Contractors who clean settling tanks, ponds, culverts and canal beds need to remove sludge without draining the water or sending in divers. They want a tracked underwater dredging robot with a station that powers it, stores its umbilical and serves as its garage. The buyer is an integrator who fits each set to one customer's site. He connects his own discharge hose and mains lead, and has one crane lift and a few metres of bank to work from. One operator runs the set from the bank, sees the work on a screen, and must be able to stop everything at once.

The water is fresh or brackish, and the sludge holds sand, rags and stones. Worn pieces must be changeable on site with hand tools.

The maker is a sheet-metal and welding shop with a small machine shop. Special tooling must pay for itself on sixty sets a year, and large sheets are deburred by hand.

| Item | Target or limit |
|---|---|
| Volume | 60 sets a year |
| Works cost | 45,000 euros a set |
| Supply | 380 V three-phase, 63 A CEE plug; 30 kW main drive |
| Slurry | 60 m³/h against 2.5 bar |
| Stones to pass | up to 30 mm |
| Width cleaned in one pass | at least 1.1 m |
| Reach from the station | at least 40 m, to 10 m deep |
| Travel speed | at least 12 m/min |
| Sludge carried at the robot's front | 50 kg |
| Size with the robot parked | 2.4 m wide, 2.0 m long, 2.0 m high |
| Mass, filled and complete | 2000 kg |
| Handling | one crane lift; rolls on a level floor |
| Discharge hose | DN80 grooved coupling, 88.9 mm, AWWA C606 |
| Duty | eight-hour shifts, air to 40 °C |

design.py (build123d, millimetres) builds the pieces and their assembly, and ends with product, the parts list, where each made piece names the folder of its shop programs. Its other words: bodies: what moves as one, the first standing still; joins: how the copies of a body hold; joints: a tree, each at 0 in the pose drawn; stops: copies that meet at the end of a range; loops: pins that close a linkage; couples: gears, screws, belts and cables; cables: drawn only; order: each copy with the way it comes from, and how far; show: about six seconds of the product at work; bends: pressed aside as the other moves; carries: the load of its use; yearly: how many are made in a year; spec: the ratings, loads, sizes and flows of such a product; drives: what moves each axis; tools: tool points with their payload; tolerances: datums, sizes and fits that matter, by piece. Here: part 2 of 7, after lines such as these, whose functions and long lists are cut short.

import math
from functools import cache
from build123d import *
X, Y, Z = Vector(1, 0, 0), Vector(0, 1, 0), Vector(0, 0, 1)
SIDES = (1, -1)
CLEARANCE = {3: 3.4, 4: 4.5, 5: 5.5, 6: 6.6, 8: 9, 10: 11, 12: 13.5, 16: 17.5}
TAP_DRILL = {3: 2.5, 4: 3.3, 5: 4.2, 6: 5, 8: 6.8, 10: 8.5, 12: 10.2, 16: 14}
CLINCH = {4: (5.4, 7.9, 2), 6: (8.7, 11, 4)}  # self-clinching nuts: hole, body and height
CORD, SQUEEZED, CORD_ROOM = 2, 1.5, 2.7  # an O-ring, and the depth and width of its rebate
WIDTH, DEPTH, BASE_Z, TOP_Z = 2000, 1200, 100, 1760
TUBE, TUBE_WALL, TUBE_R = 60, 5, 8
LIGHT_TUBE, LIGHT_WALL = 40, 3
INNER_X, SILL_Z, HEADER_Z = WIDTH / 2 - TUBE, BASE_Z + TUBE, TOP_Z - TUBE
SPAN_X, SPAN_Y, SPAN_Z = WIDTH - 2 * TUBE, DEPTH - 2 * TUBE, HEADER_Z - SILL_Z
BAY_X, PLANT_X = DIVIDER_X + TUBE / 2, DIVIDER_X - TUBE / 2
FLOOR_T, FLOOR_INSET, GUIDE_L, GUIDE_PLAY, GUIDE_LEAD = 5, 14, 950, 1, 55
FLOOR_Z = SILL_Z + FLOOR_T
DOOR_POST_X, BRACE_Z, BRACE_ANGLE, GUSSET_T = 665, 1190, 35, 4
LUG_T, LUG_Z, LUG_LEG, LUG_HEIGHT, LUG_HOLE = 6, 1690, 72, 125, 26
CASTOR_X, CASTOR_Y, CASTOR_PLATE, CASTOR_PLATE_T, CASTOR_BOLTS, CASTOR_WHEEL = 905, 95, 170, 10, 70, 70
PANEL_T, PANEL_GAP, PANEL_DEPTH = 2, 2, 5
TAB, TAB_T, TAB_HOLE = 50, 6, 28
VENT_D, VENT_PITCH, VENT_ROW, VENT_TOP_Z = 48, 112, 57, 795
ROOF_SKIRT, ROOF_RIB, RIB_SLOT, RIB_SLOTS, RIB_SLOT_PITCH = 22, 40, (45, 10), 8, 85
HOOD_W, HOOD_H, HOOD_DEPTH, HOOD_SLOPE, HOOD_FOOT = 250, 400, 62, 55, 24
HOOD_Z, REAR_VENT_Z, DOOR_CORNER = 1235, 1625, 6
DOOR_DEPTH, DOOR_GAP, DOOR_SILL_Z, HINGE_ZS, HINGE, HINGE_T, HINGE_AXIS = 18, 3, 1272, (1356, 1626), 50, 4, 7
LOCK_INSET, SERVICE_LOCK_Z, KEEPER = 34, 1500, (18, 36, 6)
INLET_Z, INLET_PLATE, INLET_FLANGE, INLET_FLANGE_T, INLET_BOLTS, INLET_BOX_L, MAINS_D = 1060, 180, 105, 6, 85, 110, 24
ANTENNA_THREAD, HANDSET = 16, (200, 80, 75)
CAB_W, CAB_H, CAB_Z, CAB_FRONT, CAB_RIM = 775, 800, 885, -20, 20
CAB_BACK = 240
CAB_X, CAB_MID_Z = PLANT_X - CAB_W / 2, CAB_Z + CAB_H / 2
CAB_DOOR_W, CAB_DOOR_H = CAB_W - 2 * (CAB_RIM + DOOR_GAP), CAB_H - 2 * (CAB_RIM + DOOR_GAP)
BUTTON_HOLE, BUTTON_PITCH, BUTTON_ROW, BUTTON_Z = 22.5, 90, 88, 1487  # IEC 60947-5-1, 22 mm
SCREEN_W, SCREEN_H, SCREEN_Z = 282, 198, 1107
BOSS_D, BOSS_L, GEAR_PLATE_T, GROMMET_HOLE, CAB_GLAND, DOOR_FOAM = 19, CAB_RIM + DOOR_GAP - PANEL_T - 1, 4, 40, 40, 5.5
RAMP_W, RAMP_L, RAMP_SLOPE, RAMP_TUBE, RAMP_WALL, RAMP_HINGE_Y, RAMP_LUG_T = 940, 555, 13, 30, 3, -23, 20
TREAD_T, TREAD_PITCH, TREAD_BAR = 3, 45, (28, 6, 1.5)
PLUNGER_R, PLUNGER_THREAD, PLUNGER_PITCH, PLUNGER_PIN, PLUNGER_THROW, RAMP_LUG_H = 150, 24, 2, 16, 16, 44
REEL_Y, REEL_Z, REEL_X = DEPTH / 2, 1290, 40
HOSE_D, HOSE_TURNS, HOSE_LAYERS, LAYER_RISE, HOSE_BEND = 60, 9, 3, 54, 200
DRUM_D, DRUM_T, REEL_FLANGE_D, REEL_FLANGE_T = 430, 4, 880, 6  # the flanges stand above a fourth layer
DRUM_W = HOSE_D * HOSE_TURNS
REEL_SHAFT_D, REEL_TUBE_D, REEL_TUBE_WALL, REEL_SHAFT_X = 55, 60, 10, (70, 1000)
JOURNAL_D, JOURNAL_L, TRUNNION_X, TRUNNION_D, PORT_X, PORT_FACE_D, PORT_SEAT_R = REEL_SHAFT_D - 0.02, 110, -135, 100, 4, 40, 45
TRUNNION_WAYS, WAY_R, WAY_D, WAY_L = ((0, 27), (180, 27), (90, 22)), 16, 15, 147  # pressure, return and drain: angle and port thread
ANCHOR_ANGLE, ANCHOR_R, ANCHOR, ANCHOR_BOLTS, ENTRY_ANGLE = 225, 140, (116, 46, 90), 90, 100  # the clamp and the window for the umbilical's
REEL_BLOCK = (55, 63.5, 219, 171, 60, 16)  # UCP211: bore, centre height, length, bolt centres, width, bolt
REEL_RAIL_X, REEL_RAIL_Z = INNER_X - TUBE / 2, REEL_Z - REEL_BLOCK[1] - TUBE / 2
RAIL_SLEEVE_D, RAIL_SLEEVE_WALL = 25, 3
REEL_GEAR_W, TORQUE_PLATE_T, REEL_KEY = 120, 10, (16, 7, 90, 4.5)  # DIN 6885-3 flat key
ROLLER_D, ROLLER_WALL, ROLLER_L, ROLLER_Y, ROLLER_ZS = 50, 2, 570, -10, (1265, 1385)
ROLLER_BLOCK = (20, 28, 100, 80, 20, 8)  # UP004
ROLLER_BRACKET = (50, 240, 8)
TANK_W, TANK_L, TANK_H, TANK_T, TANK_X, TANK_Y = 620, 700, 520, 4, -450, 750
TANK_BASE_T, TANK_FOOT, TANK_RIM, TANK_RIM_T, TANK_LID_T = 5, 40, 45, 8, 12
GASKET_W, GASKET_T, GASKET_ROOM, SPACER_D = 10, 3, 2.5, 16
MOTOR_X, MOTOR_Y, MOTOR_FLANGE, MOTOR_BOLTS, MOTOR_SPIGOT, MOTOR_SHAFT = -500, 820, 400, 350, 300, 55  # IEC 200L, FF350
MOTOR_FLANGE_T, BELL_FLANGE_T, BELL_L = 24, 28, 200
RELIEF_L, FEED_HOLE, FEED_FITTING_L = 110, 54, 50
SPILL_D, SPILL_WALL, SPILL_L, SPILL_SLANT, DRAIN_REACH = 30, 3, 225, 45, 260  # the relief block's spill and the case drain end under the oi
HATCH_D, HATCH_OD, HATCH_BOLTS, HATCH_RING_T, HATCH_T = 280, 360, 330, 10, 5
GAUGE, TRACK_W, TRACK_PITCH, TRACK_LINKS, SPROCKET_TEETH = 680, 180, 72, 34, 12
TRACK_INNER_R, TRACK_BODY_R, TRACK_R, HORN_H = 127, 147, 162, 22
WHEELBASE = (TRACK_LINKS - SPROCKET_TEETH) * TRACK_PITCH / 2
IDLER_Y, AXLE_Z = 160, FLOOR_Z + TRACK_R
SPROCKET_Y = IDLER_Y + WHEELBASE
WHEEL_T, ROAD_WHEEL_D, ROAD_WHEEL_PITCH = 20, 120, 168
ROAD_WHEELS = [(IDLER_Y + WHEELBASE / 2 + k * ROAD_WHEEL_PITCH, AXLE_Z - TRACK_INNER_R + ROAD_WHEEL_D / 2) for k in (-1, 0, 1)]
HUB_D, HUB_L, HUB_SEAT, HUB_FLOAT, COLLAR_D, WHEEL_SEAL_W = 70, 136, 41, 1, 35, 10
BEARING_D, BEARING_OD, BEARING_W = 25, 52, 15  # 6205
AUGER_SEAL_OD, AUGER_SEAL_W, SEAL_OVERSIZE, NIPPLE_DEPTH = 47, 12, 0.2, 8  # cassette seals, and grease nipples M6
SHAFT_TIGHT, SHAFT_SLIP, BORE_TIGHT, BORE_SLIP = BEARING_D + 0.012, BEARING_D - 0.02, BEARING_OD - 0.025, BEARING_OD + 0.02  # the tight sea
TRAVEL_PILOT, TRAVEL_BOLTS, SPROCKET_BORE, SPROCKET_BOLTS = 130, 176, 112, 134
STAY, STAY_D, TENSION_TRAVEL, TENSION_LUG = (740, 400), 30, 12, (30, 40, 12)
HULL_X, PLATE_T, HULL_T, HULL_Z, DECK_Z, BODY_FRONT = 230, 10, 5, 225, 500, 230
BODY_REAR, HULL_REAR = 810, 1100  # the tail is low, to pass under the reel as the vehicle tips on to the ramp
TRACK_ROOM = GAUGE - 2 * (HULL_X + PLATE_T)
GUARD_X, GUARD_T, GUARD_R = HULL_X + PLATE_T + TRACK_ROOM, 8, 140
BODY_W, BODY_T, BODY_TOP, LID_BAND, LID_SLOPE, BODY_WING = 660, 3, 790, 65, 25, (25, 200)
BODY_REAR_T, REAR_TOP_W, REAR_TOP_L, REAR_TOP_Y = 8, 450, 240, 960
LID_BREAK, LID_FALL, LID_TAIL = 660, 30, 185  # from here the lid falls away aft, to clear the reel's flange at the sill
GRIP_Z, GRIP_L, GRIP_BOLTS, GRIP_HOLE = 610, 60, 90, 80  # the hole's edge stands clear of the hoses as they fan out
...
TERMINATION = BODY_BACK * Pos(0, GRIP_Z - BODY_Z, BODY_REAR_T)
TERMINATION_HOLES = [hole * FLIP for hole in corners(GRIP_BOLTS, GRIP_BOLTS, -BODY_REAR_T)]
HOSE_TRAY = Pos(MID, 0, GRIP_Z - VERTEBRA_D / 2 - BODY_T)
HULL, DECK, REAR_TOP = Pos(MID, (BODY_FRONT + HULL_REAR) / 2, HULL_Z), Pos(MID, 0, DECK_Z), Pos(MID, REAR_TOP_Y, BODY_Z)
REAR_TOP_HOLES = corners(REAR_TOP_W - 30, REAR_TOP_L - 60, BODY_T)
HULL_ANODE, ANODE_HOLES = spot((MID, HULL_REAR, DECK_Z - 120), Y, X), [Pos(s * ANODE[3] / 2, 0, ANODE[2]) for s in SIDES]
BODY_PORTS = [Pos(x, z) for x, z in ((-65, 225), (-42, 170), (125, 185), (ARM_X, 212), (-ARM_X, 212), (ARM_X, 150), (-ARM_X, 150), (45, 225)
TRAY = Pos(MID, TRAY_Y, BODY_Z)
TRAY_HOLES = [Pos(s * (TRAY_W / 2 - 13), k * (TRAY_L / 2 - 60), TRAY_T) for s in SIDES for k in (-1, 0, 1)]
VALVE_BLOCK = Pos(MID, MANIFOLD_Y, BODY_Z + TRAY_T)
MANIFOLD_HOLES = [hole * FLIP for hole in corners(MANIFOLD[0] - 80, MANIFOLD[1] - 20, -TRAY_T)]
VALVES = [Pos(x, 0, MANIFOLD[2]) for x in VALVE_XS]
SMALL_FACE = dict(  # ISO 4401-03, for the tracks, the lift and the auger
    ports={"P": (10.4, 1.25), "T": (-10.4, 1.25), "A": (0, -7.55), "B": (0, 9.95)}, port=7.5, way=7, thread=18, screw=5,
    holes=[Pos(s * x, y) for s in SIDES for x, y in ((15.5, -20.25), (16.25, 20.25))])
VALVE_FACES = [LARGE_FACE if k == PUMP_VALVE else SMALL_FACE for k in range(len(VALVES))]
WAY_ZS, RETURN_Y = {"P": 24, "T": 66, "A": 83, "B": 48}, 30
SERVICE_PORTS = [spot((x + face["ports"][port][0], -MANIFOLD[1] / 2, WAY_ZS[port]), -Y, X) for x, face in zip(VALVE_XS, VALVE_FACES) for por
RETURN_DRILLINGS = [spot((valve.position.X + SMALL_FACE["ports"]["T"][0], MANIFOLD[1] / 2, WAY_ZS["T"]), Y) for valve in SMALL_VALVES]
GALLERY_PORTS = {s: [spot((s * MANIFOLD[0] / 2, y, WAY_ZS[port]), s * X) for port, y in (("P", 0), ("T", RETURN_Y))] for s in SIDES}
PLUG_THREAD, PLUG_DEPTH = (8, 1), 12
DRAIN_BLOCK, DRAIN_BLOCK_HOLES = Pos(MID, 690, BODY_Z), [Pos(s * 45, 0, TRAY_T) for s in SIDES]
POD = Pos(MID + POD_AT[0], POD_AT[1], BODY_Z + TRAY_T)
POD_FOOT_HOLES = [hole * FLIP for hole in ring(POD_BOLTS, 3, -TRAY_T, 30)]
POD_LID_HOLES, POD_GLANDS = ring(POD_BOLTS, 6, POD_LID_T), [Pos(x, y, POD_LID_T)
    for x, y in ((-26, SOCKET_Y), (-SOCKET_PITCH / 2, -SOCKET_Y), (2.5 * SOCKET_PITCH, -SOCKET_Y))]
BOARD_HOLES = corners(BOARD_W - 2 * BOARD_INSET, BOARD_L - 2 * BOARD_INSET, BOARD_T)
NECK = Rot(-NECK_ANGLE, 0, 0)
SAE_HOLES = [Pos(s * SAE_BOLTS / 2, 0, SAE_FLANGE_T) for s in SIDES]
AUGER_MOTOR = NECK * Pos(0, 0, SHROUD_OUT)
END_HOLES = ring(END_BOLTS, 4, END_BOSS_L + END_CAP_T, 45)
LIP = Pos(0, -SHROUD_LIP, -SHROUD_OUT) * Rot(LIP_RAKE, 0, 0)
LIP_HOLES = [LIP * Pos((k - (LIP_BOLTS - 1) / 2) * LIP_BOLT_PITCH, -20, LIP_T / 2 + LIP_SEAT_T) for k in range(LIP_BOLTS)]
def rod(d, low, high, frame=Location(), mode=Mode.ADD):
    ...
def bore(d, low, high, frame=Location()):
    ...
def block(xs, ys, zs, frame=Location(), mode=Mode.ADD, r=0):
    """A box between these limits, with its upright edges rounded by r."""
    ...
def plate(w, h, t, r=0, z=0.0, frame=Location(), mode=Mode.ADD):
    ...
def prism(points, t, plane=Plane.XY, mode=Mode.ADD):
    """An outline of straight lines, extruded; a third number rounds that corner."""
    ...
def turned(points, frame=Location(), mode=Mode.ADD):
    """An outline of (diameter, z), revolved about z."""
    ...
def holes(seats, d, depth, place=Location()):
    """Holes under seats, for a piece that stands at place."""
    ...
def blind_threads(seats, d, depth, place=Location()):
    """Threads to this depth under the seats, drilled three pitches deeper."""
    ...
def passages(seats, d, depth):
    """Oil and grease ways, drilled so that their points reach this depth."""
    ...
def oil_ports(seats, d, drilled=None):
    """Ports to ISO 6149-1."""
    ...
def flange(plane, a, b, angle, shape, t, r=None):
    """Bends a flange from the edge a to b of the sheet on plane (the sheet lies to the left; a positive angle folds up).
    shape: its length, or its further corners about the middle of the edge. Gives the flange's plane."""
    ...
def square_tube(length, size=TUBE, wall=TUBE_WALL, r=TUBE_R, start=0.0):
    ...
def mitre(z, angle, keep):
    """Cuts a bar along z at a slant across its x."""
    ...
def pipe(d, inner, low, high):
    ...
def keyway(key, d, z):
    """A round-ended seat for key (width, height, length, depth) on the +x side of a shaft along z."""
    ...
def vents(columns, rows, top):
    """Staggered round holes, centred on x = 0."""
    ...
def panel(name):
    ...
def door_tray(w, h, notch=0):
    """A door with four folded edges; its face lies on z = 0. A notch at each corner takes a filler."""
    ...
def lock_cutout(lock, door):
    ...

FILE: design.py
def make_left_reel_rail():
    with BuildPart() as rail:
        square_tube(SPAN_Y)
        holes(on(REEL_BLOCKS[0], block_holes(REEL_BLOCK)), RAIL_SLEEVE_D, 2 * TUBE, LEFT_REEL_RAIL)
        holes(UNION_RAIL_SEATS, 6, UNION_STAY_T + TUBE_WALL + 1, LEFT_REEL_RAIL)
    return rail.part


def make_right_reel_rail():
    with BuildPart() as rail:
        square_tube(DEPTH - 2 * FLOOR_INSET)
        holes(on(REEL_BLOCKS[1], block_holes(REEL_BLOCK)), RAIL_SLEEVE_D, 2 * TUBE, RIGHT_REEL_RAIL)
        holes(TORQUE_SEATS, RAIL_SLEEVE_D, TUBE, RIGHT_REEL_RAIL)
        holes([SLIP_RING_SEAT], 5, 4 + TUBE_WALL, RIGHT_REEL_RAIL)
    return rail.part


def make_rail_sleeve():  # keeps a bolt from crushing the rail
    with BuildPart() as sleeve:
        pipe(RAIL_SLEEVE_D, RAIL_SLEEVE_D - 2 * RAIL_SLEEVE_WALL, -TUBE, 0)
    return sleeve.part


def make_door_post():
    with BuildPart() as post:
        square_tube(HEADER_Z - BRACE_Z + LIGHT_TUBE, LIGHT_TUBE, LIGHT_WALL, 2 * LIGHT_WALL, -LIGHT_TUBE)
        mitre(0, -BRACE_ANGLE, Keep.TOP)
    return post.part


BRACE_RUN = INNER_X - DOOR_POST_X - LIGHT_TUBE / 2
BRACE_TOP_Z = BRACE_Z - LIGHT_TUBE / 2 * tan(BRACE_ANGLE) + LIGHT_TUBE / cos(BRACE_ANGLE)


def make_brace():
    with BuildPart() as brace:
        square_tube(BRACE_RUN / cos(BRACE_ANGLE) + 2 * LIGHT_TUBE, LIGHT_TUBE, LIGHT_WALL, 2 * LIGHT_WALL, -LIGHT_TUBE)
        mitre(0, BRACE_ANGLE, Keep.TOP)
        mitre(BRACE_RUN / cos(BRACE_ANGLE), BRACE_ANGLE, Keep.BOTTOM)
    return brace.part


def make_gusset():
    top = DOOR_SILL_Z - BRACE_TOP_Z
    with BuildPart() as gusset:
        prism([(0, 0), (BRACE_RUN, -BRACE_RUN * tan(BRACE_ANGLE)), (BRACE_RUN, top), (0, top)], GUSSET_T)
    return gusset.part


def make_lifting_lug():
    w, h = LUG_LEG, LUG_HEIGHT
    with BuildPart() as lug:
        prism([(0, 0), (0, h), (-w + 22, h, 20), (-w, h - 30, 20), (-w, 35), (-40, 0)], LUG_T)
        leg = flange(Plane.XY, (0, 0), (0, h), -90, [(h / 2, 40), (h / 2 - 35, w), (30 - h / 2, w, 20), (-h / 2, w - 22, 20)], LUG_T, TUBE_R)
        holes([Pos(-38, h - 32, LUG_T), Location(leg) * Pos(32 - h / 2, 38, LUG_T)], LUG_HOLE, LUG_T)
    return lug.part


def make_panel_tab():
    with BuildPart() as tab:
        block((-TAB_HOLE, TAB - TAB_HOLE), (-TAB_HOLE, TAB - TAB_HOLE), (0, TAB_T))
        bore(5, 0, TAB_T)
    return tab.part


def make_inlet_plate():  # welded to the earthed frame, so that no panel carries mains
    with BuildPart() as pad:
        plate(INLET_PLATE, INLET_FLANGE + 45, TAB_T, 3)
        bore(72, 0, TAB_T)
        holes(lifted(INLET_HOLES, TAB_T - INLET_FLANGE_T), CLEARANCE[5], TAB_T)
    return pad.part


def make_handset_tray():
    with BuildPart() as tray:
        door_tray(HANDSET[0] + 10, HANDSET[1] + 10)
    return tray.part


def make_castor_plate():
    with BuildPart() as pad:
        plate(CASTOR_PLATE, CASTOR_PLATE, CASTOR_PLATE_T, 10)
        holes(corners(CASTOR_BOLTS, CASTOR_BOLTS, CASTOR_PLATE_T), 8, CASTOR_PLATE_T)
    return pad.part


def make_bay_floor():
    with BuildPart() as floor:
        plate(INNER_X - BAY_X - 24, DEPTH - 2 * FLOOR_INSET, FLOOR_T, 5)
        holes([Pos(0, y, FLOOR_T) for y in (-350, 0, 350)], 30, FLOOR_T)  # drains, which also take the hooks of the vehicle's lashing straps
    return floor.part


def make_track_guide():  # steers the vehicle as it reverses in
    with BuildPart() as guide:
        square_tube(GUIDE_L + LIGHT_TUBE, LIGHT_TUBE, LIGHT_WALL, 2 * LIGHT_WALL, -LIGHT_TUBE)
        mitre(0, GUIDE_LEAD, Keep.TOP)
    return guide.part


def make_plant_floor():
    with BuildPart() as floor:
        plate(PLANT_W - 24, DEPTH - 2 * FLOOR_INSET - 20, FLOOR_T, 5)
        holes(on(TANK, TANK_FOOT_HOLES), CLEARANCE[10], 20, PLANT_FLOOR)
        holes(on(COOLER, COOLER_HOLES), CLEARANCE[8], 20, PLANT_FLOOR)
    return floor.part


def make_roller_bracket():
    w, h, t = ROLLER_BRACKET
    with BuildPart() as bracket:
        prism([(0, -h / 2), (w, -h / 2, 8), (w, h / 2, 8), (0, h / 2)], t)
        holes([seat for frame in ROLLER_BLOCKS for seat in on(frame, block_holes(ROLLER_BLOCK))], 8, 30, ROLLER_BRACKETS[0])
    return bracket.part


def make_door_keeper():
    with BuildPart() as keeper:
        plate(*KEEPER)
    return keeper.part


def make_cabinet_keeper():
    with BuildPart() as keeper:
        plate(80, *KEEPER[1:])
    return keeper.part


# Station: panels and doors

def make_upper_side_panel():
    with BuildPart() as sheet:
        frame = panel("Upper side panel")
        holes(on(HOOD, HOOD_HOLES), CLEARANCE[5], 2 * PANEL_T, frame)
        plate(200, 300, PANEL_T, 20, frame=Pos(0, HOOD_Z + 15 - frame.position.Z), mode=Mode.SUBTRACT)  # for the slip ring and the reel motor's air
    return sheet.part


def make_lower_side_panel():
    with BuildPart() as sheet:
        panel("Lower side panel")
    return sheet.part


def make_vented_side_panel():
    with BuildPart() as sheet:
        panel("Vented side panel")
        vents(8, 9, 4 * VENT_ROW)
    return sheet.part


def make_plant_rear_panel():
    with BuildPart() as sheet:
        frame = panel("Plant rear panel")
        vents(7, 4, REAR_VENT_Z - frame.position.Z)
        plate(INLET_FLANGE + 10, INLET_FLANGE + 10, PANEL_T, 12, frame=frame.inverse() * INLET, mode=Mode.SUBTRACT)  # comes off over the mains inlet
    return sheet.part


def make_bay_rear_panel():
    with BuildPart() as sheet:
        panel("Bay rear panel")
    return sheet.part


def make_vented_front_panel():
    with BuildPart() as sheet:
        frame = panel("Vented front panel")
        vents(7, 10, VENT_TOP_Z - frame.position.Z)
    return sheet.part


def make_surround():
    t, left, right = PANEL_T, PANEL_T - WIDTH / 2, BAY_X - PANEL_T
    a, b, head, notch = CAB_X - CAB_W / 2 - 2, PLANT_X + 2, CAB_Z + CAB_H + 2, LUG_Z - 8
    with BuildPart() as sheet:
        prism([(left, CAB_Z), (a, CAB_Z), (a, head), (b, head), (b, CAB_Z), (right, CAB_Z), (right, SURROUND_TOP), (left + LUG_LEG + 14, SURROUND_TOP),
            (left + LUG_LEG + 14, notch), (left, notch)], t)
        flange(Plane.XY, (left, notch), (left, CAB_Z), -90, 18, t)
        flange(Plane.XY, (right, CAB_Z), (right, HEADER_Z - 8), -90, 12, t)
        holes(SURROUND_SEATS, CLEARANCE[5], t, SURROUND)
    return sheet.part


def make_roof():
    t, x, y, rib = PANEL_T, WIDTH / 2 - PANEL_T, DEPTH / 2 - PANEL_T, SPAN_Y / 2 - 6
    lug = LUG_LEG + TUBE_R + 4
    with BuildPart() as roof:
        prism([(0.5, -y), (x - 6, -y), (x, 6 - y), (x, y - 6), (x - 6, y), (0.5, y), (0.5, rib + 3), (8, rib + 3), (8, rib), (4.5, rib), (4.5, -rib), (8, -rib),
            (8, -rib - 3), (0.5, -rib - 3)], t)
        flange(Plane.XY, (0.5, -y), (WIDTH / 2 - lug, -y), -90, ROOF_SKIRT - t, t)
        flange(Plane.XY, (x, lug - DEPTH / 2), (x, DEPTH / 2 - lug), -90, ROOF_SKIRT - t, t)
        flange(Plane.XY, (WIDTH / 2 - lug, y), (0.5, y), -90, ROOF_SKIRT - t, t)
        web = flange(Plane.XY, (4.5, rib), (4.5, -rib), -90, ROOF_RIB - t, t)
        with BuildSketch(web) as slots:
            with Locations((0, 24)), GridLocations(RIB_SLOT_PITCH, 0, RIB_SLOTS, 1):
                SlotOverall(*RIB_SLOT)
        extrude(slots.sketch, t, mode=Mode.SUBTRACT)
        holes(ROOF_HOLES, CLEARANCE[5], t)
    return roof.part


def make_plant_roof():
    with BuildPart() as roof:
        add(make_roof())
        holes([ANTENNA], ANTENNA_THREAD + 0.5, PANEL_T, ROOFS[1])
    return roof.part


def make_hood():
    t, x, y = PANEL_T, HOOD_W / 2, HOOD_H / 2
    wall = HOOD_DEPTH - 4 * t
    flare = wall / tan(HOOD_SLOPE)
    with BuildPart() as hood:
        plate(HOOD_W, HOOD_H, t)
        for s in SIDES:
            slope = flange(Plane.XY, (s * (x - 1), s * y), (s * (1 - x), s * y), HOOD_SLOPE, HOOD_RAKE, t)
            flange(slope, (x - 1, HOOD_RAKE), (1 - x, HOOD_RAKE), -HOOD_SLOPE, HOOD_FOOT, t)
            side = flange(Plane.XY, (s * x, s * (1 - y)), (s * x, s * (y - 1)), 90, [(y + flare, wall), (-y - flare, wall)], t)
            flange(side, (20, wall), (-20, wall), -90, HOOD_FOOT, t)
        for k in range(-2, 3):  # air slots in the underside
            plate(12, 36, t, 5, frame=Location(slope) * Pos(40 * k, HOOD_RAKE / 2), mode=Mode.SUBTRACT)
        holes(HOOD_HOLES, CLEARANCE[5], t)
    return hood.part


def make_service_door():
    with BuildPart() as door:
        door_tray(SERVICE_DOOR_W, SERVICE_DOOR_H)
        holes(HINGE_SEATS[-1], CLEARANCE[5], HINGE_T + PANEL_T, SERVICE_DOOR)
        lock_cutout(LOCKS["service"], SERVICE_DOOR)
    return door.part


def make_lock_tongue():
    with BuildPart() as tongue:
        prism([(-11, -10, 6), (30, -10, 4), (30, 10, 4), (-11, 10, 6)], 3)
        plate(8.2, 8.2, 3, mode=Mode.SUBTRACT)
    return tongue.part


# Station: control cabinet

def make_cabinet_shell():
    t, x, y = PANEL_T, CAB_W / 2 - 2 * PANEL_T, CAB_H / 2
    with BuildPart() as shell:
        plate(2 * x, CAB_H, t)
        for s in SIDES:
            flange(Plane.XY, (s * x, -s * y), (s * x, s * y), 90, CAB_BACK - CAB_FRONT - 2 * t, t)
        holes(CAB_WALL_SEATS, CLEARANCE[5], t, CAB_SHELL)
        holes(CAB_GLANDS, CAB_GLAND + 0.5, t, CAB_SHELL)
    return shell.part


def cabinet_end(place):
    x, y = CAB_W / 2 - PANEL_T, (CAB_BACK - CAB_FRONT - PANEL_T) / 2
    prism([(-x, -y), (x, -y), (x, y, PANEL_T), (-x, y, PANEL_T)], PANEL_T)
    holes(PIVOT_SEATS, CLEARANCE[8], PANEL_T, place)


def make_cabinet_floor():
    with BuildPart() as end:
        cabinet_end(CAB_ENDS[0])
        holes([*CAB_FLOOR_SEATS, STAY_POST], CLEARANCE[5], PANEL_T, CAB_ENDS[0])
        holes([EARTHS["cabinet"]], 6, PANEL_T, CAB_ENDS[0])
    return end.part


def make_cabinet_top():
    with BuildPart() as end:
        cabinet_end(CAB_ENDS[1])
    return end.part


def make_cabinet_rim():
    with BuildPart() as rim:
        plate(CAB_W, CAB_H, PANEL_T, 2)
        plate(CAB_W - 2 * CAB_RIM, CAB_H - 2 * CAB_RIM, PANEL_T, 2, mode=Mode.SUBTRACT)
    return rim.part


def make_cabinet_door():
    with BuildPart() as door:
        door_tray(CAB_DOOR_W, CAB_DOOR_H, DOOR_CORNER)
        holes([ALARM_LAMP, *sum(BUTTONS, [])], BUTTON_HOLE, PANEL_T, CAB_DOOR)
        plate(SCREEN_W - 34, SCREEN_H - 34, PANEL_T, 2, -PANEL_T, CAB_DOOR.inverse() * SCREEN, Mode.SUBTRACT)
        holes(on(SCREEN, SCREEN_HOLES), CLINCH[4][0], 10, CAB_DOOR)
        holes([EARTHS["door"]], 6, PANEL_T, CAB_DOOR)
        holes(PIVOT_SEATS, 5.7, CAB_RIM + DOOR_GAP + PANEL_T, CAB_DOOR)
        lock_cutout(LOCKS["cabinet"], CAB_DOOR)
    return door.part


def make_door_corner():  # welded in and dressed, so that the seal bears all round
    with BuildPart() as filler:
        plate(DOOR_CORNER, DOOR_CORNER, DOOR_DEPTH)
    return filler.part


def make_stay_tab():
    with BuildPart() as tab:
        block((-20, 20), (-22, 9), (0, STAY_TAB_T), r=3)
        bore(5, 0, STAY_TAB_T)
    return tab.part


def make_stay_post():
    with BuildPart() as post:
        pipe(STAY_POST_D, CLEARANCE[5], 0, STAY_POST_L)
    return post.part


def make_door_stay():
    slot, shut = STAY_BUSH[0] + 0.3, (STAY_ON_FLOOR - STAY_ON_DOOR).length - 3
    opened = (STAY_ON_FLOOR - STAY_ON_DOOR.rotate(Axis.Z, -DOOR_SWING)).length
    with BuildPart() as stay:
        with BuildSketch():
            SlotCenterPoint((opened / 2 + 2, 0), (opened + 4, 0), DOOR_STAY_W)
            SlotCenterPoint(((shut + opened) / 2, 0), (opened, 0), slot, mode=Mode.SUBTRACT)
            Circle(slot / 2, mode=Mode.SUBTRACT)
        extrude(amount=DOOR_STAY_T)
    return stay.part


def make_weld_boss():
    with BuildPart() as boss:
        turned([(8, 0), (BOSS_D, 0), (BOSS_D, BOSS_L - 0.5), (BOSS_D - 1, BOSS_L), (8, BOSS_L)])
    return boss.part


def make_gear_plate():
    with BuildPart() as sheet:
        plate(*GEAR_PLATE_SIZE, GEAR_PLATE_T, 5)
        holes(GEAR_PLATE_HOLES, CLEARANCE[8], GEAR_PLATE_T)
        holes(DEVICE_SEATS, 4, 10, GEAR_PLATE)
    return sheet.part


# Station: ramp

def make_ramp_side():  # a solid bar
    with BuildPart() as bar:
        plate(RAMP_TUBE, RAMP_TUBE, RAMP_SIDE_L, z=-RAMP_TUBE / 2)
        bore(12.3, -RAMP_TUBE, RAMP_TUBE, Rot(0, 90, 0))
        bore(PLUNGER_PIN + 0.5, -RAMP_TUBE, RAMP_TUBE, spot((0, 0, PLUNGER_R), X))
    return bar.part


def make_ramp_nose():
    with BuildPart() as tube:
        square_tube(RAMP_W, RAMP_TUBE, RAMP_WALL, RAMP_CORNER)
    return tube.part


def make_ramp_rib():
    with BuildPart() as tube:
        square_tube(RAMP_W - 2 * RAMP_TUBE, RAMP_TUBE, RAMP_WALL, RAMP_CORNER)
    return tube.part


TREAD_W, TREAD_L = RAMP_W - 10, RAMP_L - 5
TREAD_BARS = [((i - 9.5) * TREAD_PITCH, 55 + j * TREAD_PITCH, 45 if (i + j) % 2 else -45) for i in range(20) for j in range(11)]


def make_tread_plate():
    length, width, rise = TREAD_BAR
    with BuildPart() as bar:
        with BuildSketch():
            RectangleRounded(length + 2 * rise, width + 2 * rise, width / 2 + rise - 0.5)
        extrude(amount=rise, taper=45)
    with BuildPart() as tread:
        block((-TREAD_W / 2, TREAD_W / 2), (0, TREAD_L), (0, TREAD_T))
        for z, mode in ((TREAD_T, Mode.ADD), (0, Mode.SUBTRACT)):
            with Locations(*[Location((x, y, z), (0, 0, angle)) for x, y, angle in TREAD_BARS]):
                add(bar.part, mode=mode)
    return tread.part


def make_ramp_lug():
    low, high = BASE_Z + 4 - RAMP_HINGE_Z, SILL_Z - 4 - RAMP_HINGE_Z
    half = RAMP_LUG_H / 2
    with BuildPart() as lug:
        prism([(-RAMP_HINGE_Y, low), (-RAMP_HINGE_Y, high), (12, half), (-PLUNGER_R - half, half, 18), (-PLUNGER_R - half, -half, 18)], RAMP_LUG_T)
        bore(12.3, 0, RAMP_LUG_T)
        bore(PLUNGER_THREAD, 0, RAMP_LUG_T, Pos(-PLUNGER_R, 0))
    return lug.part


def make_ramp_keeper():  # takes the spring bolt when the ramp stands upright
    with BuildPart() as keeper:
        prism([(-12, -14, 8), (14, -14), (36, -RAMP_HINGE_Y), (-12, -RAMP_HINGE_Y, 8)], RAMP_KEEPER_T)
        bore(12, 0, RAMP_KEEPER_T)
    return keeper.part


# Station: reel and guide rollers

REEL_KEY_X = REEL_RAIL_X - TUBE / 2 - TORQUE_PLATE_T - REEL_GEAR_W / 2
REEL_SEAT_X, LINE_HOLE, LINE_HOLE_X = REEL_KEY_X - REEL_GEAR_W / 2 - 5, 25, 400  # the cable leaves the shaft inside the drum

def make_reel_shaft():  # one turned seat for the gearbox, the bearing and the slip ring
    inner, (low, high) = REEL_TUBE_D - 2 * REEL_TUBE_WALL, REEL_SHAFT_X
    with BuildPart() as shaft:
        turned([(inner, low), (REEL_TUBE_D, low), (REEL_TUBE_D, REEL_SEAT_X), (JOURNAL_D, REEL_SEAT_X + 3), (JOURNAL_D, high - 1), (JOURNAL_D - 2, high), (inner, high)])
        keyway(REEL_KEY, JOURNAL_D, REEL_KEY_X)
        holes([spot((0, REEL_TUBE_D / 2, LINE_HOLE_X), Y)], LINE_HOLE, REEL_TUBE_D / 2)
    return shaft.part


def make_reel_trunnion():
    """Takes the oil from the union, whose face seals on its end, through the bearing to three ports beside the flange."""
    end, boss, face, step = TRUNNION_X, TRUNNION_X + JOURNAL_L, REEL_X - REEL_FLANGE_T, REEL_SHAFT_X[0]
    spigot = REEL_TUBE_D - 2 * REEL_TUBE_WALL - 0.3
    with BuildPart() as trunnion:
        turned([(0, end), (JOURNAL_D - 2, end), (JOURNAL_D, end + 1), (JOURNAL_D, boss - 3), (JOURNAL_D + 6, boss), (TRUNNION_D - 2, boss), (TRUNNION_D, boss + 1),
            (TRUNNION_D, face), (REEL_TUBE_D, face), (REEL_TUBE_D, step), (spigot, step), (spigot, step + 24), (spigot - 2, step + 25), (0, step + 25)])
        passages(WAY_MOUTHS, WAY_D, WAY_L + 0.3 * WAY_D)
        for (_, thread), seat in zip(TRUNNION_WAYS, TRUNNION_PORTS):
            bore(PORT_FACE_D, 0, TRUNNION_D / 2, seat)
            oil_ports([seat], thread, TRUNNION_DRILLED)
        blind_threads([spot((0, 0, end), -Z)], 10, 22)
        holes([UNION_DOWEL], *DOWEL_HOLE)
    return trunnion.part


def make_reel_flange():
    with BuildPart() as disc:
        pipe(REEL_FLANGE_D, REEL_TUBE_D + 0.4, 0, REEL_FLANGE_T)
        holes(ring(250, 4, REEL_FLANGE_T), 130, REEL_FLANGE_T)  # for hoses and hands
        holes(ring(660, 8, REEL_FLANGE_T), 170, REEL_FLANGE_T)
        holes(ANCHOR_HOLES, CLEARANCE[12], REEL_FLANGE_T)
    return disc.part


ENTRY_W, ENTRY_FROM = HOSE_D + 20, 60  # the window's width, and its angle from the seam


def make_reel_drum():  # a closed shell with a welded seam
    with BuildPart() as drum:
        pipe(DRUM_D, DRUM_D - 2 * DRUM_T, 0, DRUM_W)
        prism([(0, 0), *(polar(DRUM_D, ENTRY_FROM + k * ENTRY_ANGLE / 2) for k in range(3))], ENTRY_W, Plane.XY.offset(DRUM_W - ENTRY_W), Mode.SUBTRACT)
    return drum.part


def make_torque_plate():
    low = REEL_RAIL_Z - REEL_Z - 25
    with BuildPart() as arm:
        prism([(-175, low, 10), (175, low, 10), (175, low + 50), (85, 105, 30), (-85, 105, 30), (-175, low + 50)], TORQUE_PLATE_T)
        bore(80, 0, TORQUE_PLATE_T)
        holes(REEL_GEAR_HOLES, CLEARANCE[10], TORQUE_PLATE_T)
        holes(TORQUE_SEATS, CLEARANCE[16], 2 * TUBE, REEL_GEAR)
    return arm.part


UNION_STAY = spot((PLANT_X, REEL_Y, REEL_Z - UNION_D / 2 - 2 * UNION_STAY_T), -X, -Y)


def make_union_stay():
    x, (down, out) = UNION_STAY_W / 2, UNION_STAY_LEGS
    with BuildPart() as stay:
        prism([(-x, -down, 5), (x, -down, 5), (x, 0), (-x, 0)], UNION_STAY_T)
        flange(Plane.XY, (x, 0), (-x, 0), 90, [(x, out, 5), (-x, out, 5)], UNION_STAY_T)
        holes(UNION_RAIL_SEATS, CLEARANCE[6], UNION_STAY_T, UNION_STAY)
        holes(UNION_SEATS, CLEARANCE[8], UNION_STAY_T, UNION_STAY)
    return stay.part


def make_roller_tube():
    with BuildPart() as tube:
        pipe(ROLLER_D, ROLLER_D - 2 * ROLLER_WALL, -ROLLER_L / 2, ROLLER_L / 2)
    return tube.part


def make_roller_journal():
    plug, d = ROLLER_D - 2 * ROLLER_WALL - 0.3, ROLLER_BLOCK[0] - 0.03
    with BuildPart() as journal:
        turned([(0, -12), (plug - 2, -12), (plug, -11), (plug, 0), (ROLLER_D, 0), (ROLLER_D, 3), (ROLLER_D - 2, 4), (d, 4), (d, 35), (d - 2, 36), (0, 36)])
    return journal.part


# Station: oil tank

def make_tank_base():
    with BuildPart() as base:
        plate(TANK_W + 20, TANK_L + 2 * TANK_FOOT, TANK_BASE_T, 10)
        holes(TANK_FOOT_HOLES, CLEARANCE[10], TANK_BASE_T)
    return base.part


def make_tank_wall():
    t = TANK_T
    with BuildPart() as wall:
        block((t - TANK_W / 2, TANK_W / 2 - 2 * t), (-TANK_H / 2, TANK_H / 2), (0, t))
        flange(Plane.XY, (TANK_W / 2 - 2 * t, -TANK_H / 2), (TANK_W / 2 - 2 * t, TANK_H / 2), 90, TANK_L - 2 * t, t)
    return wall.part


def make_hatch_wall():
    with BuildPart() as wall:
        add(make_tank_wall())
        holes([HATCH], HATCH_D + 10, TANK_T, TANK_WALLS[1])  # leaves a step for the ring's inner seam
        holes(on(SIGHT_GAUGE, SIGHT_HOLES), 12.5, TANK_T, TANK_WALLS[1])
        holes([COCK], 19, TANK_T, TANK_WALLS[1])
    return wall.part


def make_hatch_ring():
    with BuildPart() as collar:
        pipe(HATCH_OD, HATCH_D, 0, HATCH_RING_T)
        holes(lifted(HATCH_HOLES, HATCH_RING_T - HATCH_T), 8, HATCH_RING_T)
    return collar.part


def make_hatch_gasket():
    """Its ears take the spacers that limit its squeeze, so that it hangs on the cover's bolts."""
    outside = HATCH_BOLTS - SPACER_D - 6
    with BuildPart() as gasket:
        rod(outside, 0, GASKET_T)
        for seat in lifted(HATCH_HOLES, -HATCH_T):
            rod(SPACER_D + 12, 0, GASKET_T, seat)
            bore(SPACER_D, 0, GASKET_T, seat)
        bore(outside - 2 * GASKET_W, 0, GASKET_T)
    return gasket.part


def make_hatch_cover():
    """Opens the tank for cleaning, and lets the suction strainer out."""
    with BuildPart() as cover:
        rod(HATCH_OD, 0, HATCH_T)
        holes(HATCH_HOLES, CLEARANCE[8], HATCH_T)
    return cover.part


TANK_MOUTH = (TANK_W - 2 * TANK_RIM, TANK_L - 2 * TANK_RIM)


def make_tank_rim():
    with BuildPart() as rim:
        plate(TANK_W + 10, TANK_L + 10, TANK_RIM_T, 8)
        plate(*TANK_MOUTH, TANK_RIM_T, 15, mode=Mode.SUBTRACT)
        holes(TANK_LID_HOLES, 8, TANK_LID_T)
    return rim.part


def make_tank_gasket():
    with BuildPart() as gasket:
        plate(TANK_MOUTH[0] + 2 * GASKET_W, TANK_MOUTH[1] + 2 * GASKET_W, GASKET_T, 15 + GASKET_W)
        plate(*TANK_MOUTH, GASKET_T, 15, mode=Mode.SUBTRACT)
    return gasket.part


def make_tank_lid():
    t = TANK_LID_T
    with BuildPart() as lid:
        plate(TANK_W + 10, TANK_L + 10, t, 8)
        holes(TANK_LID_HOLES, CLEARANCE[8], t)
        holes([BELL], MOTOR_SPIGOT + 1, t, TANK_LID)
        holes(on(BELL, BELL_HOLES), 10, BELL_FLANGE_T + t, TANK_LID)
        holes([FILTER], 92, t, TANK_LID)
        holes([RELIEF_INLET * FLIP], FEED_HOLE, t, TANK_LID)  # passes the fitting of the pump's hose, and a socket spanner round it
        holes([RELIEF_SPILL], 22, t, TANK_LID)  # what the block relieves goes back down
        holes(on(FILTER, FILTER_HOLES) + on(RELIEF, RELIEF_HOLES), 8, 80, TANK_LID)
        holes([BREATHER, SENSOR, TANK_DRAIN], 20, t, TANK_LID)
    return lid.part


def make_spill_pipe():
    """Its slanted mouth faces away from the suction strainer."""
    with BuildPart() as spill:
        pipe(SPILL_D, SPILL_D - 2 * SPILL_WALL, 0, SPILL_L + SPILL_D)
        mitre(SPILL_L, SPILL_SLANT, Keep.BOTTOM)
    return spill.part


# Vehicle: chassis and body. Upright plates are drawn in y and z of the product.

def axle_holes(t):
    """The bolt holes of the road wheels and the stay, and the idler's slot."""
    holes([Pos(*at, t) for at in (*ROAD_WHEELS, STAY)], CLEARANCE[12], t)
    with BuildSketch() as slot:
        with Locations((IDLER_Y, AXLE_Z)):
            SlotCenterToCenter(2 * TENSION_TRAVEL, CLEARANCE[12])
    extrude(slot.sketch, t, mode=Mode.SUBTRACT)


def cheek_outline():
    """From the body's front, over the lamp's shelf, down round the ram's pin and the head's pivot."""
    (ry, rz), (py, pz) = RAM_BASE, LIFT_AT
    return [(BODY_FRONT, 750), (182, 750, 10), (SHELF_Y + 34, SHELF_Z), (ry - 42, SHELF_Z), (ry - 42, rz - 40, 30), (py + 5, DECK_Z - 20, 60), (py - 38, pz + 20, 38),
        (py - 38, pz - 42, 36)]


def make_side_plate():
    with BuildPart() as side:
        prism([(HULL_REAR, HULL_Z, 30), (HULL_REAR, DECK_Z), (BODY_FRONT, DECK_Z), *cheek_outline(), (BODY_FRONT - 60, HULL_Z - 10, 30), (HULL_REAR - 60, HULL_Z - 10)],
            PLATE_T)
        axle_holes(PLATE_T)
        holes([Pos(*at, PLATE_T) for at in (RAM_BASE, LIFT_AT)], PIN_D, PLATE_T)
        holes([Pos(*polar(FLAG_REACH, FLAG_WAYS[pin], at), PLATE_T) for pin, at in (("base", RAM_BASE), ("lift", LIFT_AT))], 8, PLATE_T)
        holes([Pos(204, 718, PLATE_T)], 22, PLATE_T)  # for a lifting or lashing shackle
        motor = Pos(SPROCKET_Y, AXLE_Z)
        bore(TRAVEL_PILOT + 0.5, 0, PLATE_T, motor)
        holes(on(motor, TRAVEL_HOLES), 10, 20)
    return side.part


def make_cheek():
    with BuildPart() as cheek:
        prism([*cheek_outline(), (BODY_FRONT, LIFT_AT[1] - 42)], PLATE_T)
        holes([Pos(*at, PLATE_T) for at in (RAM_BASE, LIFT_AT)], PIN_D, PLATE_T)
        holes([Pos(204, 718, PLATE_T)], 22, PLATE_T)
        holes([Pos(IDLER_Y, AXLE_Z + 12, PLATE_T)], 54, PLATE_T)  # lets a socket reach the idler's bolt
    return cheek.part


def make_hull():
    t, r = HULL_T, 6
    x, y = HULL_X, (HULL_REAR - BODY_FRONT) / 2 - t - r
    with BuildPart() as hull:
        plate(2 * x, 2 * y, t)
        for s in SIDES:
            flange(Plane.XY, (s * x, s * y), (-s * x, s * y), 90, DECK_Z - HULL_Z - t - r, t, r)
        holes([Pos(0, s * 330, t) for s in SIDES], 30, t)  # the hull floods and drains
        holes(on(HULL_ANODE, ANODE_HOLES), 6, ANODE[2] + t, HULL)
    return hull.part


def make_deck():  # cut back behind the body, so that it leaves the sprockets free
    step, tail = BODY_REAR + 15, HULL_X + PLATE_T + 6
    half = [(BODY_W / 2, BODY_FRONT), (BODY_W / 2, step, 3), (tail, step, 20), (tail, HULL_REAR, 3)]
    with BuildPart() as deck:
        prism(half + [(-x, *rest) for x, *rest in reversed(half)], HULL_T)
        plate(2 * HULL_X - 6, BODY_L - 100, HULL_T, 20, frame=Pos(0, BODY_Y), mode=Mode.SUBTRACT)
        plate(REAR_TOP_W - 70, REAR_TOP_L - 50, HULL_T, 20, frame=Pos(0, REAR_TOP_Y), mode=Mode.SUBTRACT)
        holes(on(TRAY, TRAY_HOLES) + on(REAR_TOP, REAR_TOP_HOLES), 5, 10, DECK)
    return deck.part


def under_lid(y):
    """The height of the body's walls where the lid falls away."""
    return BODY_TOP - BODY_Z - (y - LID_BREAK) * tan(LID_FALL)


def make_body_side():
    """The right one; x runs forward."""
    t, x, h = BODY_T, BODY_L / 2 - BODY_T, BODY_TOP - BODY_Z - BODY_T - 4
    knee = BODY_Y - LID_BREAK
    with BuildPart() as side:
        prism([(-x, 0), (x, 0), (x, h), (knee - (t + 4) / tan(LID_FALL), h), (-x, under_lid(BODY_Y + x))], t)
        top = flange(Plane.XY, (x, h), (knee, h), 90, 30, t, 4)
        holes([Location(top) * Pos(-y - (x + knee) / 2, LID_INSET - t - 4, t) for y in LID_SCREW_YS], CLINCH[6][0], t)
        holes([Pos(s * 215, z, t) for s in SIDES for z in (18, 110)], 12, t)  # the body floods and drains
    return side.part


def make_left_body_side():
    with BuildPart() as side:
        add(make_body_side())
        mirror(about=Plane.YZ, mode=Mode.REPLACE)
    return side.part


def make_body_front():
    x, h, (wing, wing_h) = BODY_W / 2, BODY_TOP - BODY_Z, BODY_WING
    with BuildPart() as wall:
        prism([(-x - wing, 0, 3), (x + wing, 0, 3), (x, wing_h), (x, h), (-x, h), (-x, wing_h)], BODY_T)
        holes(lifted(BODY_PORTS, BODY_T), GROMMET_HOLE, BODY_T)
    return wall.part


def make_body_rear():  # takes the umbilical's pull
    with BuildPart() as wall:
        block((-BODY_W / 2, BODY_W / 2), (0, under_lid(TERMINATION.position.Y)), (0, BODY_REAR_T))
        holes([TERMINATION], GRIP_HOLE, BODY_REAR_T, BODY_BACK)
        holes(on(TERMINATION, TERMINATION_HOLES), CLEARANCE[10], BODY_REAR_T, BODY_BACK)
    return wall.part


def make_body_lid():
    x, y, knee = BODY_W / 2 + 8, BODY_L / 2 + 4, LID_BREAK - BODY_Y
    with BuildPart() as lid:
        block((-x, x), (-y, knee), (0, BODY_T))
        band = flange(Plane.XY, (-x, -y), (x, -y), -LID_SLOPE, [(x, LID_BAND, 6), (-x, LID_BAND, 6)], BODY_T, 4)
        flange(Plane.XY, (x, knee), (-x, knee), -LID_FALL, [(x, LID_TAIL, 6), (-x, LID_TAIL, 6)], BODY_T, 4)
        holes(LID_HOLES, CLEARANCE[6], BODY_T)
        holes([Location(band) * Pos(k * 180, 25, BODY_T) for k in (-1, 0, 1)], 8, BODY_T)
    return lid.part


def make_hose_tray():
    """Carries the umbilical's turn over the left track; it is laid in by hand before the vehicle backs into the bay."""
    t, r, outer, inner = BODY_T, 4, -2 * HOSE_BEND - VERTEBRA_D / 2, -HULL_X - PLATE_T - 4
    leg = BODY_REAR + 40
    with BuildPart() as tray:
        prism([(outer, HOSE_TRAY_Y), (-BODY_W / 2, HOSE_TRAY_Y), (-BODY_W / 2, leg, 10), (inner, leg), (inner, HULL_REAR - 5), (outer, HULL_REAR - 5)], t)
        half = (HULL_REAR - 5 - HOSE_TRAY_Y) / 2
        flange(Plane.XY, (outer, HULL_REAR - 5), (outer, HOSE_TRAY_Y), 90, [(half, HOSE_TRAY_H - r, 30), (-half, HOSE_TRAY_H - r, 30)], t, r)
        flange(Plane.XY, (inner, leg), (inner, HULL_REAR - 5), -90, HOSE_TRAY.position.Z - BODY_Z - r, t, r)
    return tray.part


def make_rear_top():  # covers the travel motors' hoses in the low tail
    with BuildPart() as top:
        plate(REAR_TOP_W, REAR_TOP_L, BODY_T, 10)
        holes(REAR_TOP_HOLES, CLEARANCE[5], BODY_T)
    return top.part


def make_lamp_shelf():
    with BuildPart() as shelf:
        plate(FORK + 2 * PLATE_T, 60, SHELF_T, 4)
        bore(CLEARANCE[10], 0, SHELF_T)
    return shelf.part


def make_track_guard():
    with BuildPart() as guard:
        with BuildSketch():
            with Locations((IDLER_Y + WHEELBASE / 2, AXLE_Z)):
                SlotCenterToCenter(WHEELBASE, 2 * GUARD_R)
        extrude(amount=GUARD_T)
        axle_holes(GUARD_T)
        for y, z, w, h in ((300, 28, 120, 140), (490, 28, 200, 100), (SPROCKET_Y, 0, 130, 90)):  # for a spanner on the tension screws, and for mud
            plate(w, h, GUARD_T, 20, frame=Pos(y, AXLE_Z + z), mode=Mode.SUBTRACT)
    return guard.part


def make_tension_lug():
    w, h, t = TENSION_LUG
    with BuildPart() as lug:
        prism([(0, -h / 2), (w + 10, -h / 2, 8), (w + 10, h / 2, 8), (0, h / 2)], t)
        bore(10, 0, t, Pos(w - 6, 0))
    return lug.part


def make_valve_tray():
    with BuildPart() as tray:
        plate(TRAY_W, TRAY_L, TRAY_T, 10)
        holes(TRAY_HOLES, CLEARANCE[5], TRAY_T)
        holes(on(VALVE_BLOCK, MANIFOLD_HOLES) + on(POD, POD_FOOT_HOLES) + on(DRAIN_BLOCK, DRAIN_BLOCK_HOLES), CLEARANCE[8], TRAY_T, TRAY)
        holes([DRAIN_BLOCK * Pos(0, 0, TRAY_T)], 30, TRAY_T, TRAY)
        plate(300, 80, TRAY_T, 20, frame=Pos(0, -TRAY_L / 2 + 63), mode=Mode.SUBTRACT)
    return tray.part


# Vehicle: running gear

HUB_PLUG = spot((HUB_D / 2, 0, HUB_SEAT - 8), X, Z)  # the hub is filled with grease through a sunk plug, which passes over the track's horns


def make_wheel_hub():
    """The outboard bearing seats on its shoulder; the inboard one is pressed in as far as the axle's, and stays clear of the hub's."""
    seat, mouth, x = BORE_TIGHT, BEARING_OD + 1.6, HUB_L / 2
    end = [(seat, x - 0.8), (mouth, x), (HUB_D - 2, x), (HUB_D, x - 1)]
    with BuildPart() as hub:
        turned([(44, HUB_SEAT), (seat, HUB_SEAT), *end, *((d, -z) for d, z in reversed(end)), (seat, HUB_FLOAT - HUB_SEAT), (44, HUB_FLOAT - HUB_SEAT)])
        holes([HUB_PLUG], PLUG_THREAD[0], HUB_D / 2)
    return hub.part


def make_road_wheel_disc():
    with BuildPart() as disc:
        pipe(ROAD_WHEEL_D, HUB_D + 0.4, 0, WHEEL_T)
    return disc.part


def make_idler_disc():
    with BuildPart() as disc:
        pipe(2 * TRACK_INNER_R, HUB_D + 0.4, 0, WHEEL_T)
        holes(ring(165, 6, WHEEL_T), 44, WHEEL_T)
    return disc.part


def make_axle():
    """A little short, so that its bolts clamp the collars and inner rings against its shoulders."""
    x = TRACK_ROOM / 2 - 0.5
    half = [(32, HUB_SEAT), (SHAFT_SLIP, HUB_SEAT), (SHAFT_SLIP, x - 2), (BEARING_D - 2, x), (0, x)]
    with BuildPart() as axle:
        turned([(d, -z) for d, z in reversed(half)] + half)
        blind_threads([spot((0, 0, s * x), s * Z) for s in SIDES], 12, 28)
    return axle.part


def make_seal_collar():
    length, inner, rebate = TRACK_ROOM / 2 - HUB_SEAT - BEARING_W, BEARING_D + 0.1, BEARING_D + 2 * SQUEEZED
    with BuildPart() as collar:
        turned([(rebate, 0), (COLLAR_D - 2, 0), (COLLAR_D, 1), (COLLAR_D, length - 1), (COLLAR_D - 2, length), (inner + 1, length), (inner, length - 0.5),
            (inner, CORD_ROOM), (rebate, CORD_ROOM)])
    return collar.part


def make_guard_stay():
    with BuildPart() as stay:
        rod(STAY_D, -TRACK_ROOM / 2, TRACK_ROOM / 2)
        blind_threads([spot((0, 0, s * TRACK_ROOM / 2), s * Z) for s in SIDES], 12, 28)
    return stay.part


def make_sprocket():
    root, tip, step = TRACK_INNER_R, TRACK_INNER_R + 16, 360 / SPROCKET_TEETH
    with BuildPart() as sprocket:
        with BuildSketch():
            Circle(root)
            with PolarLocations(0, SPROCKET_TEETH, step / 2):
                Polygon((root - 4, -19), (tip, -8), (tip, 8), (root - 4, 19), align=None)
        extrude(amount=WHEEL_T)
        bore(SPROCKET_BORE + 0.4, 0, WHEEL_T)
        holes(SPROCKET_HOLES, CLEARANCE[10], WHEEL_T)
        holes(ring(200, 6, WHEEL_T, 30), 26, WHEEL_T)
    return sprocket.part


# Vehicle: valve block and electronics pod

PASSAGES = [(RETURN_DRILLINGS, SMALL_FACE["way"], MANIFOLD[1] / 2 - SMALL_FACE["ports"]["T"][1] + 2)]  # mouths, diameter and depth
for k, (valve, face) in enumerate(zip(VALVES, VALVE_FACES)):
    PASSAGES += [([valve * Pos(at)], face["port"], MANIFOLD[2] - WAY_ZS[port] + (-2 if port == "P" else 8)) for port, at in face["ports"].items()]
    PASSAGES += [([SERVICE_PORTS[2 * k + half]], face["way"], MANIFOLD[1] / 2 + face["ports"][port][1] + 3) for half, port in enumerate("AB")]


def make_manifold():
    """Pressure and return galleries along its length. P goes straight down to its gallery, and so does the large valve's T;
    the small valves' T goes by a plugged drilling from the rear, A and B to the service ports in front."""
    length, width, height = MANIFOLD
    with BuildPart() as manifold:
        plate(length, width, height)
        holes(GALLERY_PORTS[1], GALLERY_D, length)
        for k, (valve, face) in enumerate(zip(VALVES, VALVE_FACES)):
            blind_threads(on(valve, face["holes"]), face["screw"], 2 * face["screw"] + 1)
            oil_ports(SERVICE_PORTS[2 * k:2 * k + 2], face["thread"])
        for seats, d, depth in PASSAGES:
            passages(seats, d, depth)
        holes(RETURN_DRILLINGS, PLUG_THREAD[0], PLUG_DEPTH)
        oil_ports(GALLERY_PORTS[1] + GALLERY_PORTS[-1], GALLERY_THREAD)
        blind_threads(lifted(MANIFOLD_HOLES, -TRAY_T), 8, 16)
    return manifold.part


POD_SEAL = (132, 3, 2.3)  # O-ring: bore, cord and the depth of its rebate


def make_pod():
    ring_bore, cord, depth = POD_SEAL
    with BuildPart() as pod:
        turned([(0, 0), (POD_D - 2, 0), (POD_D, 1), (POD_D, POD_H - 1), (POD_D - 2, POD_H), (ring_bore + 2 * cord, POD_H), (ring_bore + 2 * cord, POD_H - depth),
            (POD_BORE, POD_H - depth), (POD_BORE, POD_FLOOR), (0, POD_FLOOR)])
        blind_threads(ring(POD_BOLTS, 6, POD_H), 6, 15)
        blind_threads(lifted(POD_FOOT_HOLES, -TRAY_T), 8, 16)
        blind_threads(lifted(BOARD_HOLES, POD_FLOOR - BOARD_T), 3, 7.5)
    return pod.part


def make_pod_lid():
    spigot = POD_BORE - 0.2
    with BuildPart() as lid:
        turned([(0, -6), (spigot - 2, -6), (spigot, -5), (spigot, 0), (POD_D, 0), (POD_D, POD_LID_T - 1), (POD_D - 2, POD_LID_T), (0, POD_LID_T)])
        holes(POD_LID_HOLES, CLEARANCE[6], POD_LID_T)
        holes(POD_GLANDS[:1], 16, POD_LID_T + 6)
        holes(POD_GLANDS[1:], 20, POD_LID_T + 6)
    return lid.part


def make_driver_board():
    with BuildPart() as board:
        plate(BOARD_W, BOARD_L, BOARD_T, 3)
        holes(BOARD_HOLES, 3.2, BOARD_T)
    return board.part


# Head: shroud and arms. Upright plates are drawn in y and z of the head.

SHROUD_BEND = 5
SHROUD_CORNERS = (-SHROUD_R * tan(22.5), SHROUD_R * tan((90 - NECK_ANGLE) / 2))
SHROUD = spot((0, SHROUD_OUT, 0), -Y, X)


def facet(along, out):
    """A point (y, z) of the head: along the shroud's upper facet toward the rear, and out from the auger's axis."""
    return tuple(point(NECK, 0, along, out))[1:]


def make_shroud():
    t, r, x = SHROUD_T, SHROUD_BEND, SHROUD_W / 2
    low, high = SHROUD_CORNERS
    low_in, high_in = r * tan(22.5), r * tan((90 - NECK_ANGLE) / 2)
    with BuildPart() as shroud:
        block((-x, x), (low + low_in, high - high_in), (0, t))
        heel = flange(Plane.XY, (-x, low + low_in), (x, low + low_in), 45, -2 * low - 2 * low_in, t, r)
        flange(heel, (x, -2 * low - 2 * low_in), (-x, -2 * low - 2 * low_in), 45, SHROUD_LIP - low - low_in, t, r)
        crown = flange(Plane.XY, (x, high - high_in), (-x, high - high_in), 90 - NECK_ANGLE, high - high_in + SHROUD_TOP - r, t, r)
        flange(crown, (x, high - high_in + SHROUD_TOP - r), (-x, high - high_in + SHROUD_TOP - r), 90, SHROUD_BROW - r, t, r)
        for k in range(-2, 3):  # the intake's grate
            plate(GRATE_SLOT, SUCTION_Z[1] - SUCTION_Z[0] - 8, t, 6, frame=Pos(k * GRATE_PITCH, sum(SUCTION_Z) / 2), mode=Mode.SUBTRACT)
        holes([AUGER_MOTOR], SAE_PILOT + 0.45, t, SHROUD)
        holes(on(AUGER_MOTOR, SAE_HOLES), CLEARANCE[12], SAE_FLANGE_T + t, SHROUD)
    return shroud.part

def make_end_plate():
    floor, toe = -SHROUD_OUT - 2, tuple(point(LIP, 0, -LIP_W - 1, -LIP_T / 2))[1:]
    heel, top = (math.sqrt(END_R ** 2 - floor ** 2), floor), polar(END_R, 100)
    with BuildPart() as end:
        with BuildSketch():
            with BuildLine():
                Polyline(top, toe, heel)
                ThreePointArc(heel, (END_R, 0), top)
            make_face()
        extrude(amount=END_T)
        bore(58.4, 0, END_T)
        holes(END_HOLES, 6, 50)
    return end.part


def make_shroud_rib():
    along = SHROUD_CORNERS[1]
    with BuildPart() as rib:
        prism([(SHROUD_R, SUCTION_Z[1]), (SHROUD_R, along - 8), facet(along - 8, SHROUD_R), facet(-SHROUD_TOP + 12, SHROUD_R), (25, 55, 20)], RIB_T)
    return rib.part


def make_lift_arm():  # cradles the shroud from its floor to its top, so that the cutting edge's thrust comes straight into the arm
    y, z = PIVOT
    heel, corner = SHROUD_OUT * tan(22.5), SHROUD_OUT * tan((90 - NECK_ANGLE) / 2)
    toe, top = heel + SHROUD_T, corner - ARM_WRAP
    with BuildPart() as arm:
        with BuildSketch():
            Polygon((SHROUD_OUT, -heel), (toe, -SHROUD_R), (toe + ARM_TOE, -SHROUD_R), (y + 14, z - 33), (y, z + 36), facet(top, SHROUD_OUT + ARM_TOE),
                facet(top, SHROUD_OUT), (SHROUD_OUT, corner), align=None)
            with Locations(PIVOT):
                Circle(42)
                Circle(ARM_BOSS_D / 2 + 0.2, mode=Mode.SUBTRACT)
        extrude(amount=ARM_T)
    return arm.part


def make_arm_boss(stock=0.0):
    """Stock is left in the bore until the head is welded; both bosses are then bored in line."""
    x = FORK / 2 - FORK_PLAY
    half = [(BUSH_OD - 2 * stock, x - 0.5 - stock), (BUSH_OD + 1, x), (ARM_BOSS_D - 2, x), (ARM_BOSS_D, x - 1)]
    with BuildPart() as boss:
        turned(half + [(d, -z) for d, z in reversed(half)])
    return boss.part


def make_pivot_bush():
    x, d, inner = FORK / 2 - FORK_PLAY - 0.5, BUSH_OD + 0.08, PIN_D + 0.1
    half = [(inner, x - 0.5), (inner + 1, x), (d - 1, x), (d, x - 1)]
    with BuildPart() as bush:
        turned(half + [(d, -z) for d, z in reversed(half)])
    return bush.part


PIN_NIPPLE, GREASE_WAY_L, GREASE_HOLE = spot((0, 0, -PIN_L), -Z, X), PIN_L / 2 + 6, 4


def make_pivot_pin():
    """Greased from its inner end."""
    d = PIN_D - 0.08
    with BuildPart() as pin:
        turned([(0, FLAG_T + 4), (d - 2, FLAG_T + 4), (d, FLAG_T + 3), (d, 1.5 - PIN_L), (d - 2, -PIN_L), (0, -PIN_L)])
        holes([PIN_NIPPLE], 6, NIPPLE_DEPTH)
        holes([PIN_NIPPLE], TAP_DRILL[6], GREASE_WAY_L)
        bore(GREASE_HOLE, -PIN_D, PIN_D, spot((0, 0, -PIN_L / 2), X))
    return pin.part


def make_pin_flag():
    with BuildPart() as flag:
        with BuildSketch():
            Circle(FLAG_D / 2)
            SlotCenterPoint((FLAG_REACH / 2, 0), (FLAG_REACH, 0), 22)
            Circle(PIN_D / 2 + 0.1, mode=Mode.SUBTRACT)
        extrude(amount=FLAG_T)
        bore(CLEARANCE[8], 0, FLAG_T, Pos(FLAG_REACH, 0))
    return flag.part


def make_ram_lug():
    """Wraps round the shroud's corner, so that the rear wall takes the cylinder's force."""
    corner, foot = SHROUD_OUT * tan((90 - NECK_ANGLE) / 2), SHROUD_CORNERS[0] + 20
    with BuildPart() as lug:
        with BuildSketch():
            Polygon(facet(-55, SHROUD_OUT), (SHROUD_OUT, corner), (SHROUD_OUT, foot), (SHROUD_OUT + 12, foot), (SHROUD_OUT + 30, corner + 10), polar(26.5, 35, RAM_EYE),
                polar(26.5, 150, RAM_EYE), align=None)
            with Locations(RAM_EYE):
                Circle(27)
                Circle(PIN_D / 2, mode=Mode.SUBTRACT)
        extrude(amount=PLATE_T)
        bore(8, 0, PLATE_T, Pos(*polar(FLAG_REACH, FLAG_WAYS["eye"], RAM_EYE)))
    return lug.part


def bed(y):
    """The height of a flat bed under the working head, which is that of the tracks' soles."""
    return PIVOT[1] - (LIFT_AT[1] - FLOOR_Z) / cos(WORK_TILT) + (y - PIVOT[0]) * tan(WORK_TILT)


LIP_SECTION = [(0, LIP_T / 2), ((LIP_T - LIP_EDGE) / tan(LIP_BEVEL) - LIP_W, LIP_T / 2), (-LIP_W, LIP_EDGE - LIP_T / 2), (-LIP_W, -LIP_T / 2), (0, -LIP_T / 2)]


def make_floor_lip():
    """The cutting edge: a bevelled bar of wear steel, bolted under its seat and raked down to the bed. The edge of the shroud's floor takes its thrust."""
    with BuildPart() as lip:
        prism(LIP_SECTION, SHROUD_W - 2, Plane.YZ.offset(1 - SHROUD_W / 2))
        holes(LIP_HOLES, 8, 20, LIP)
    return lip.part
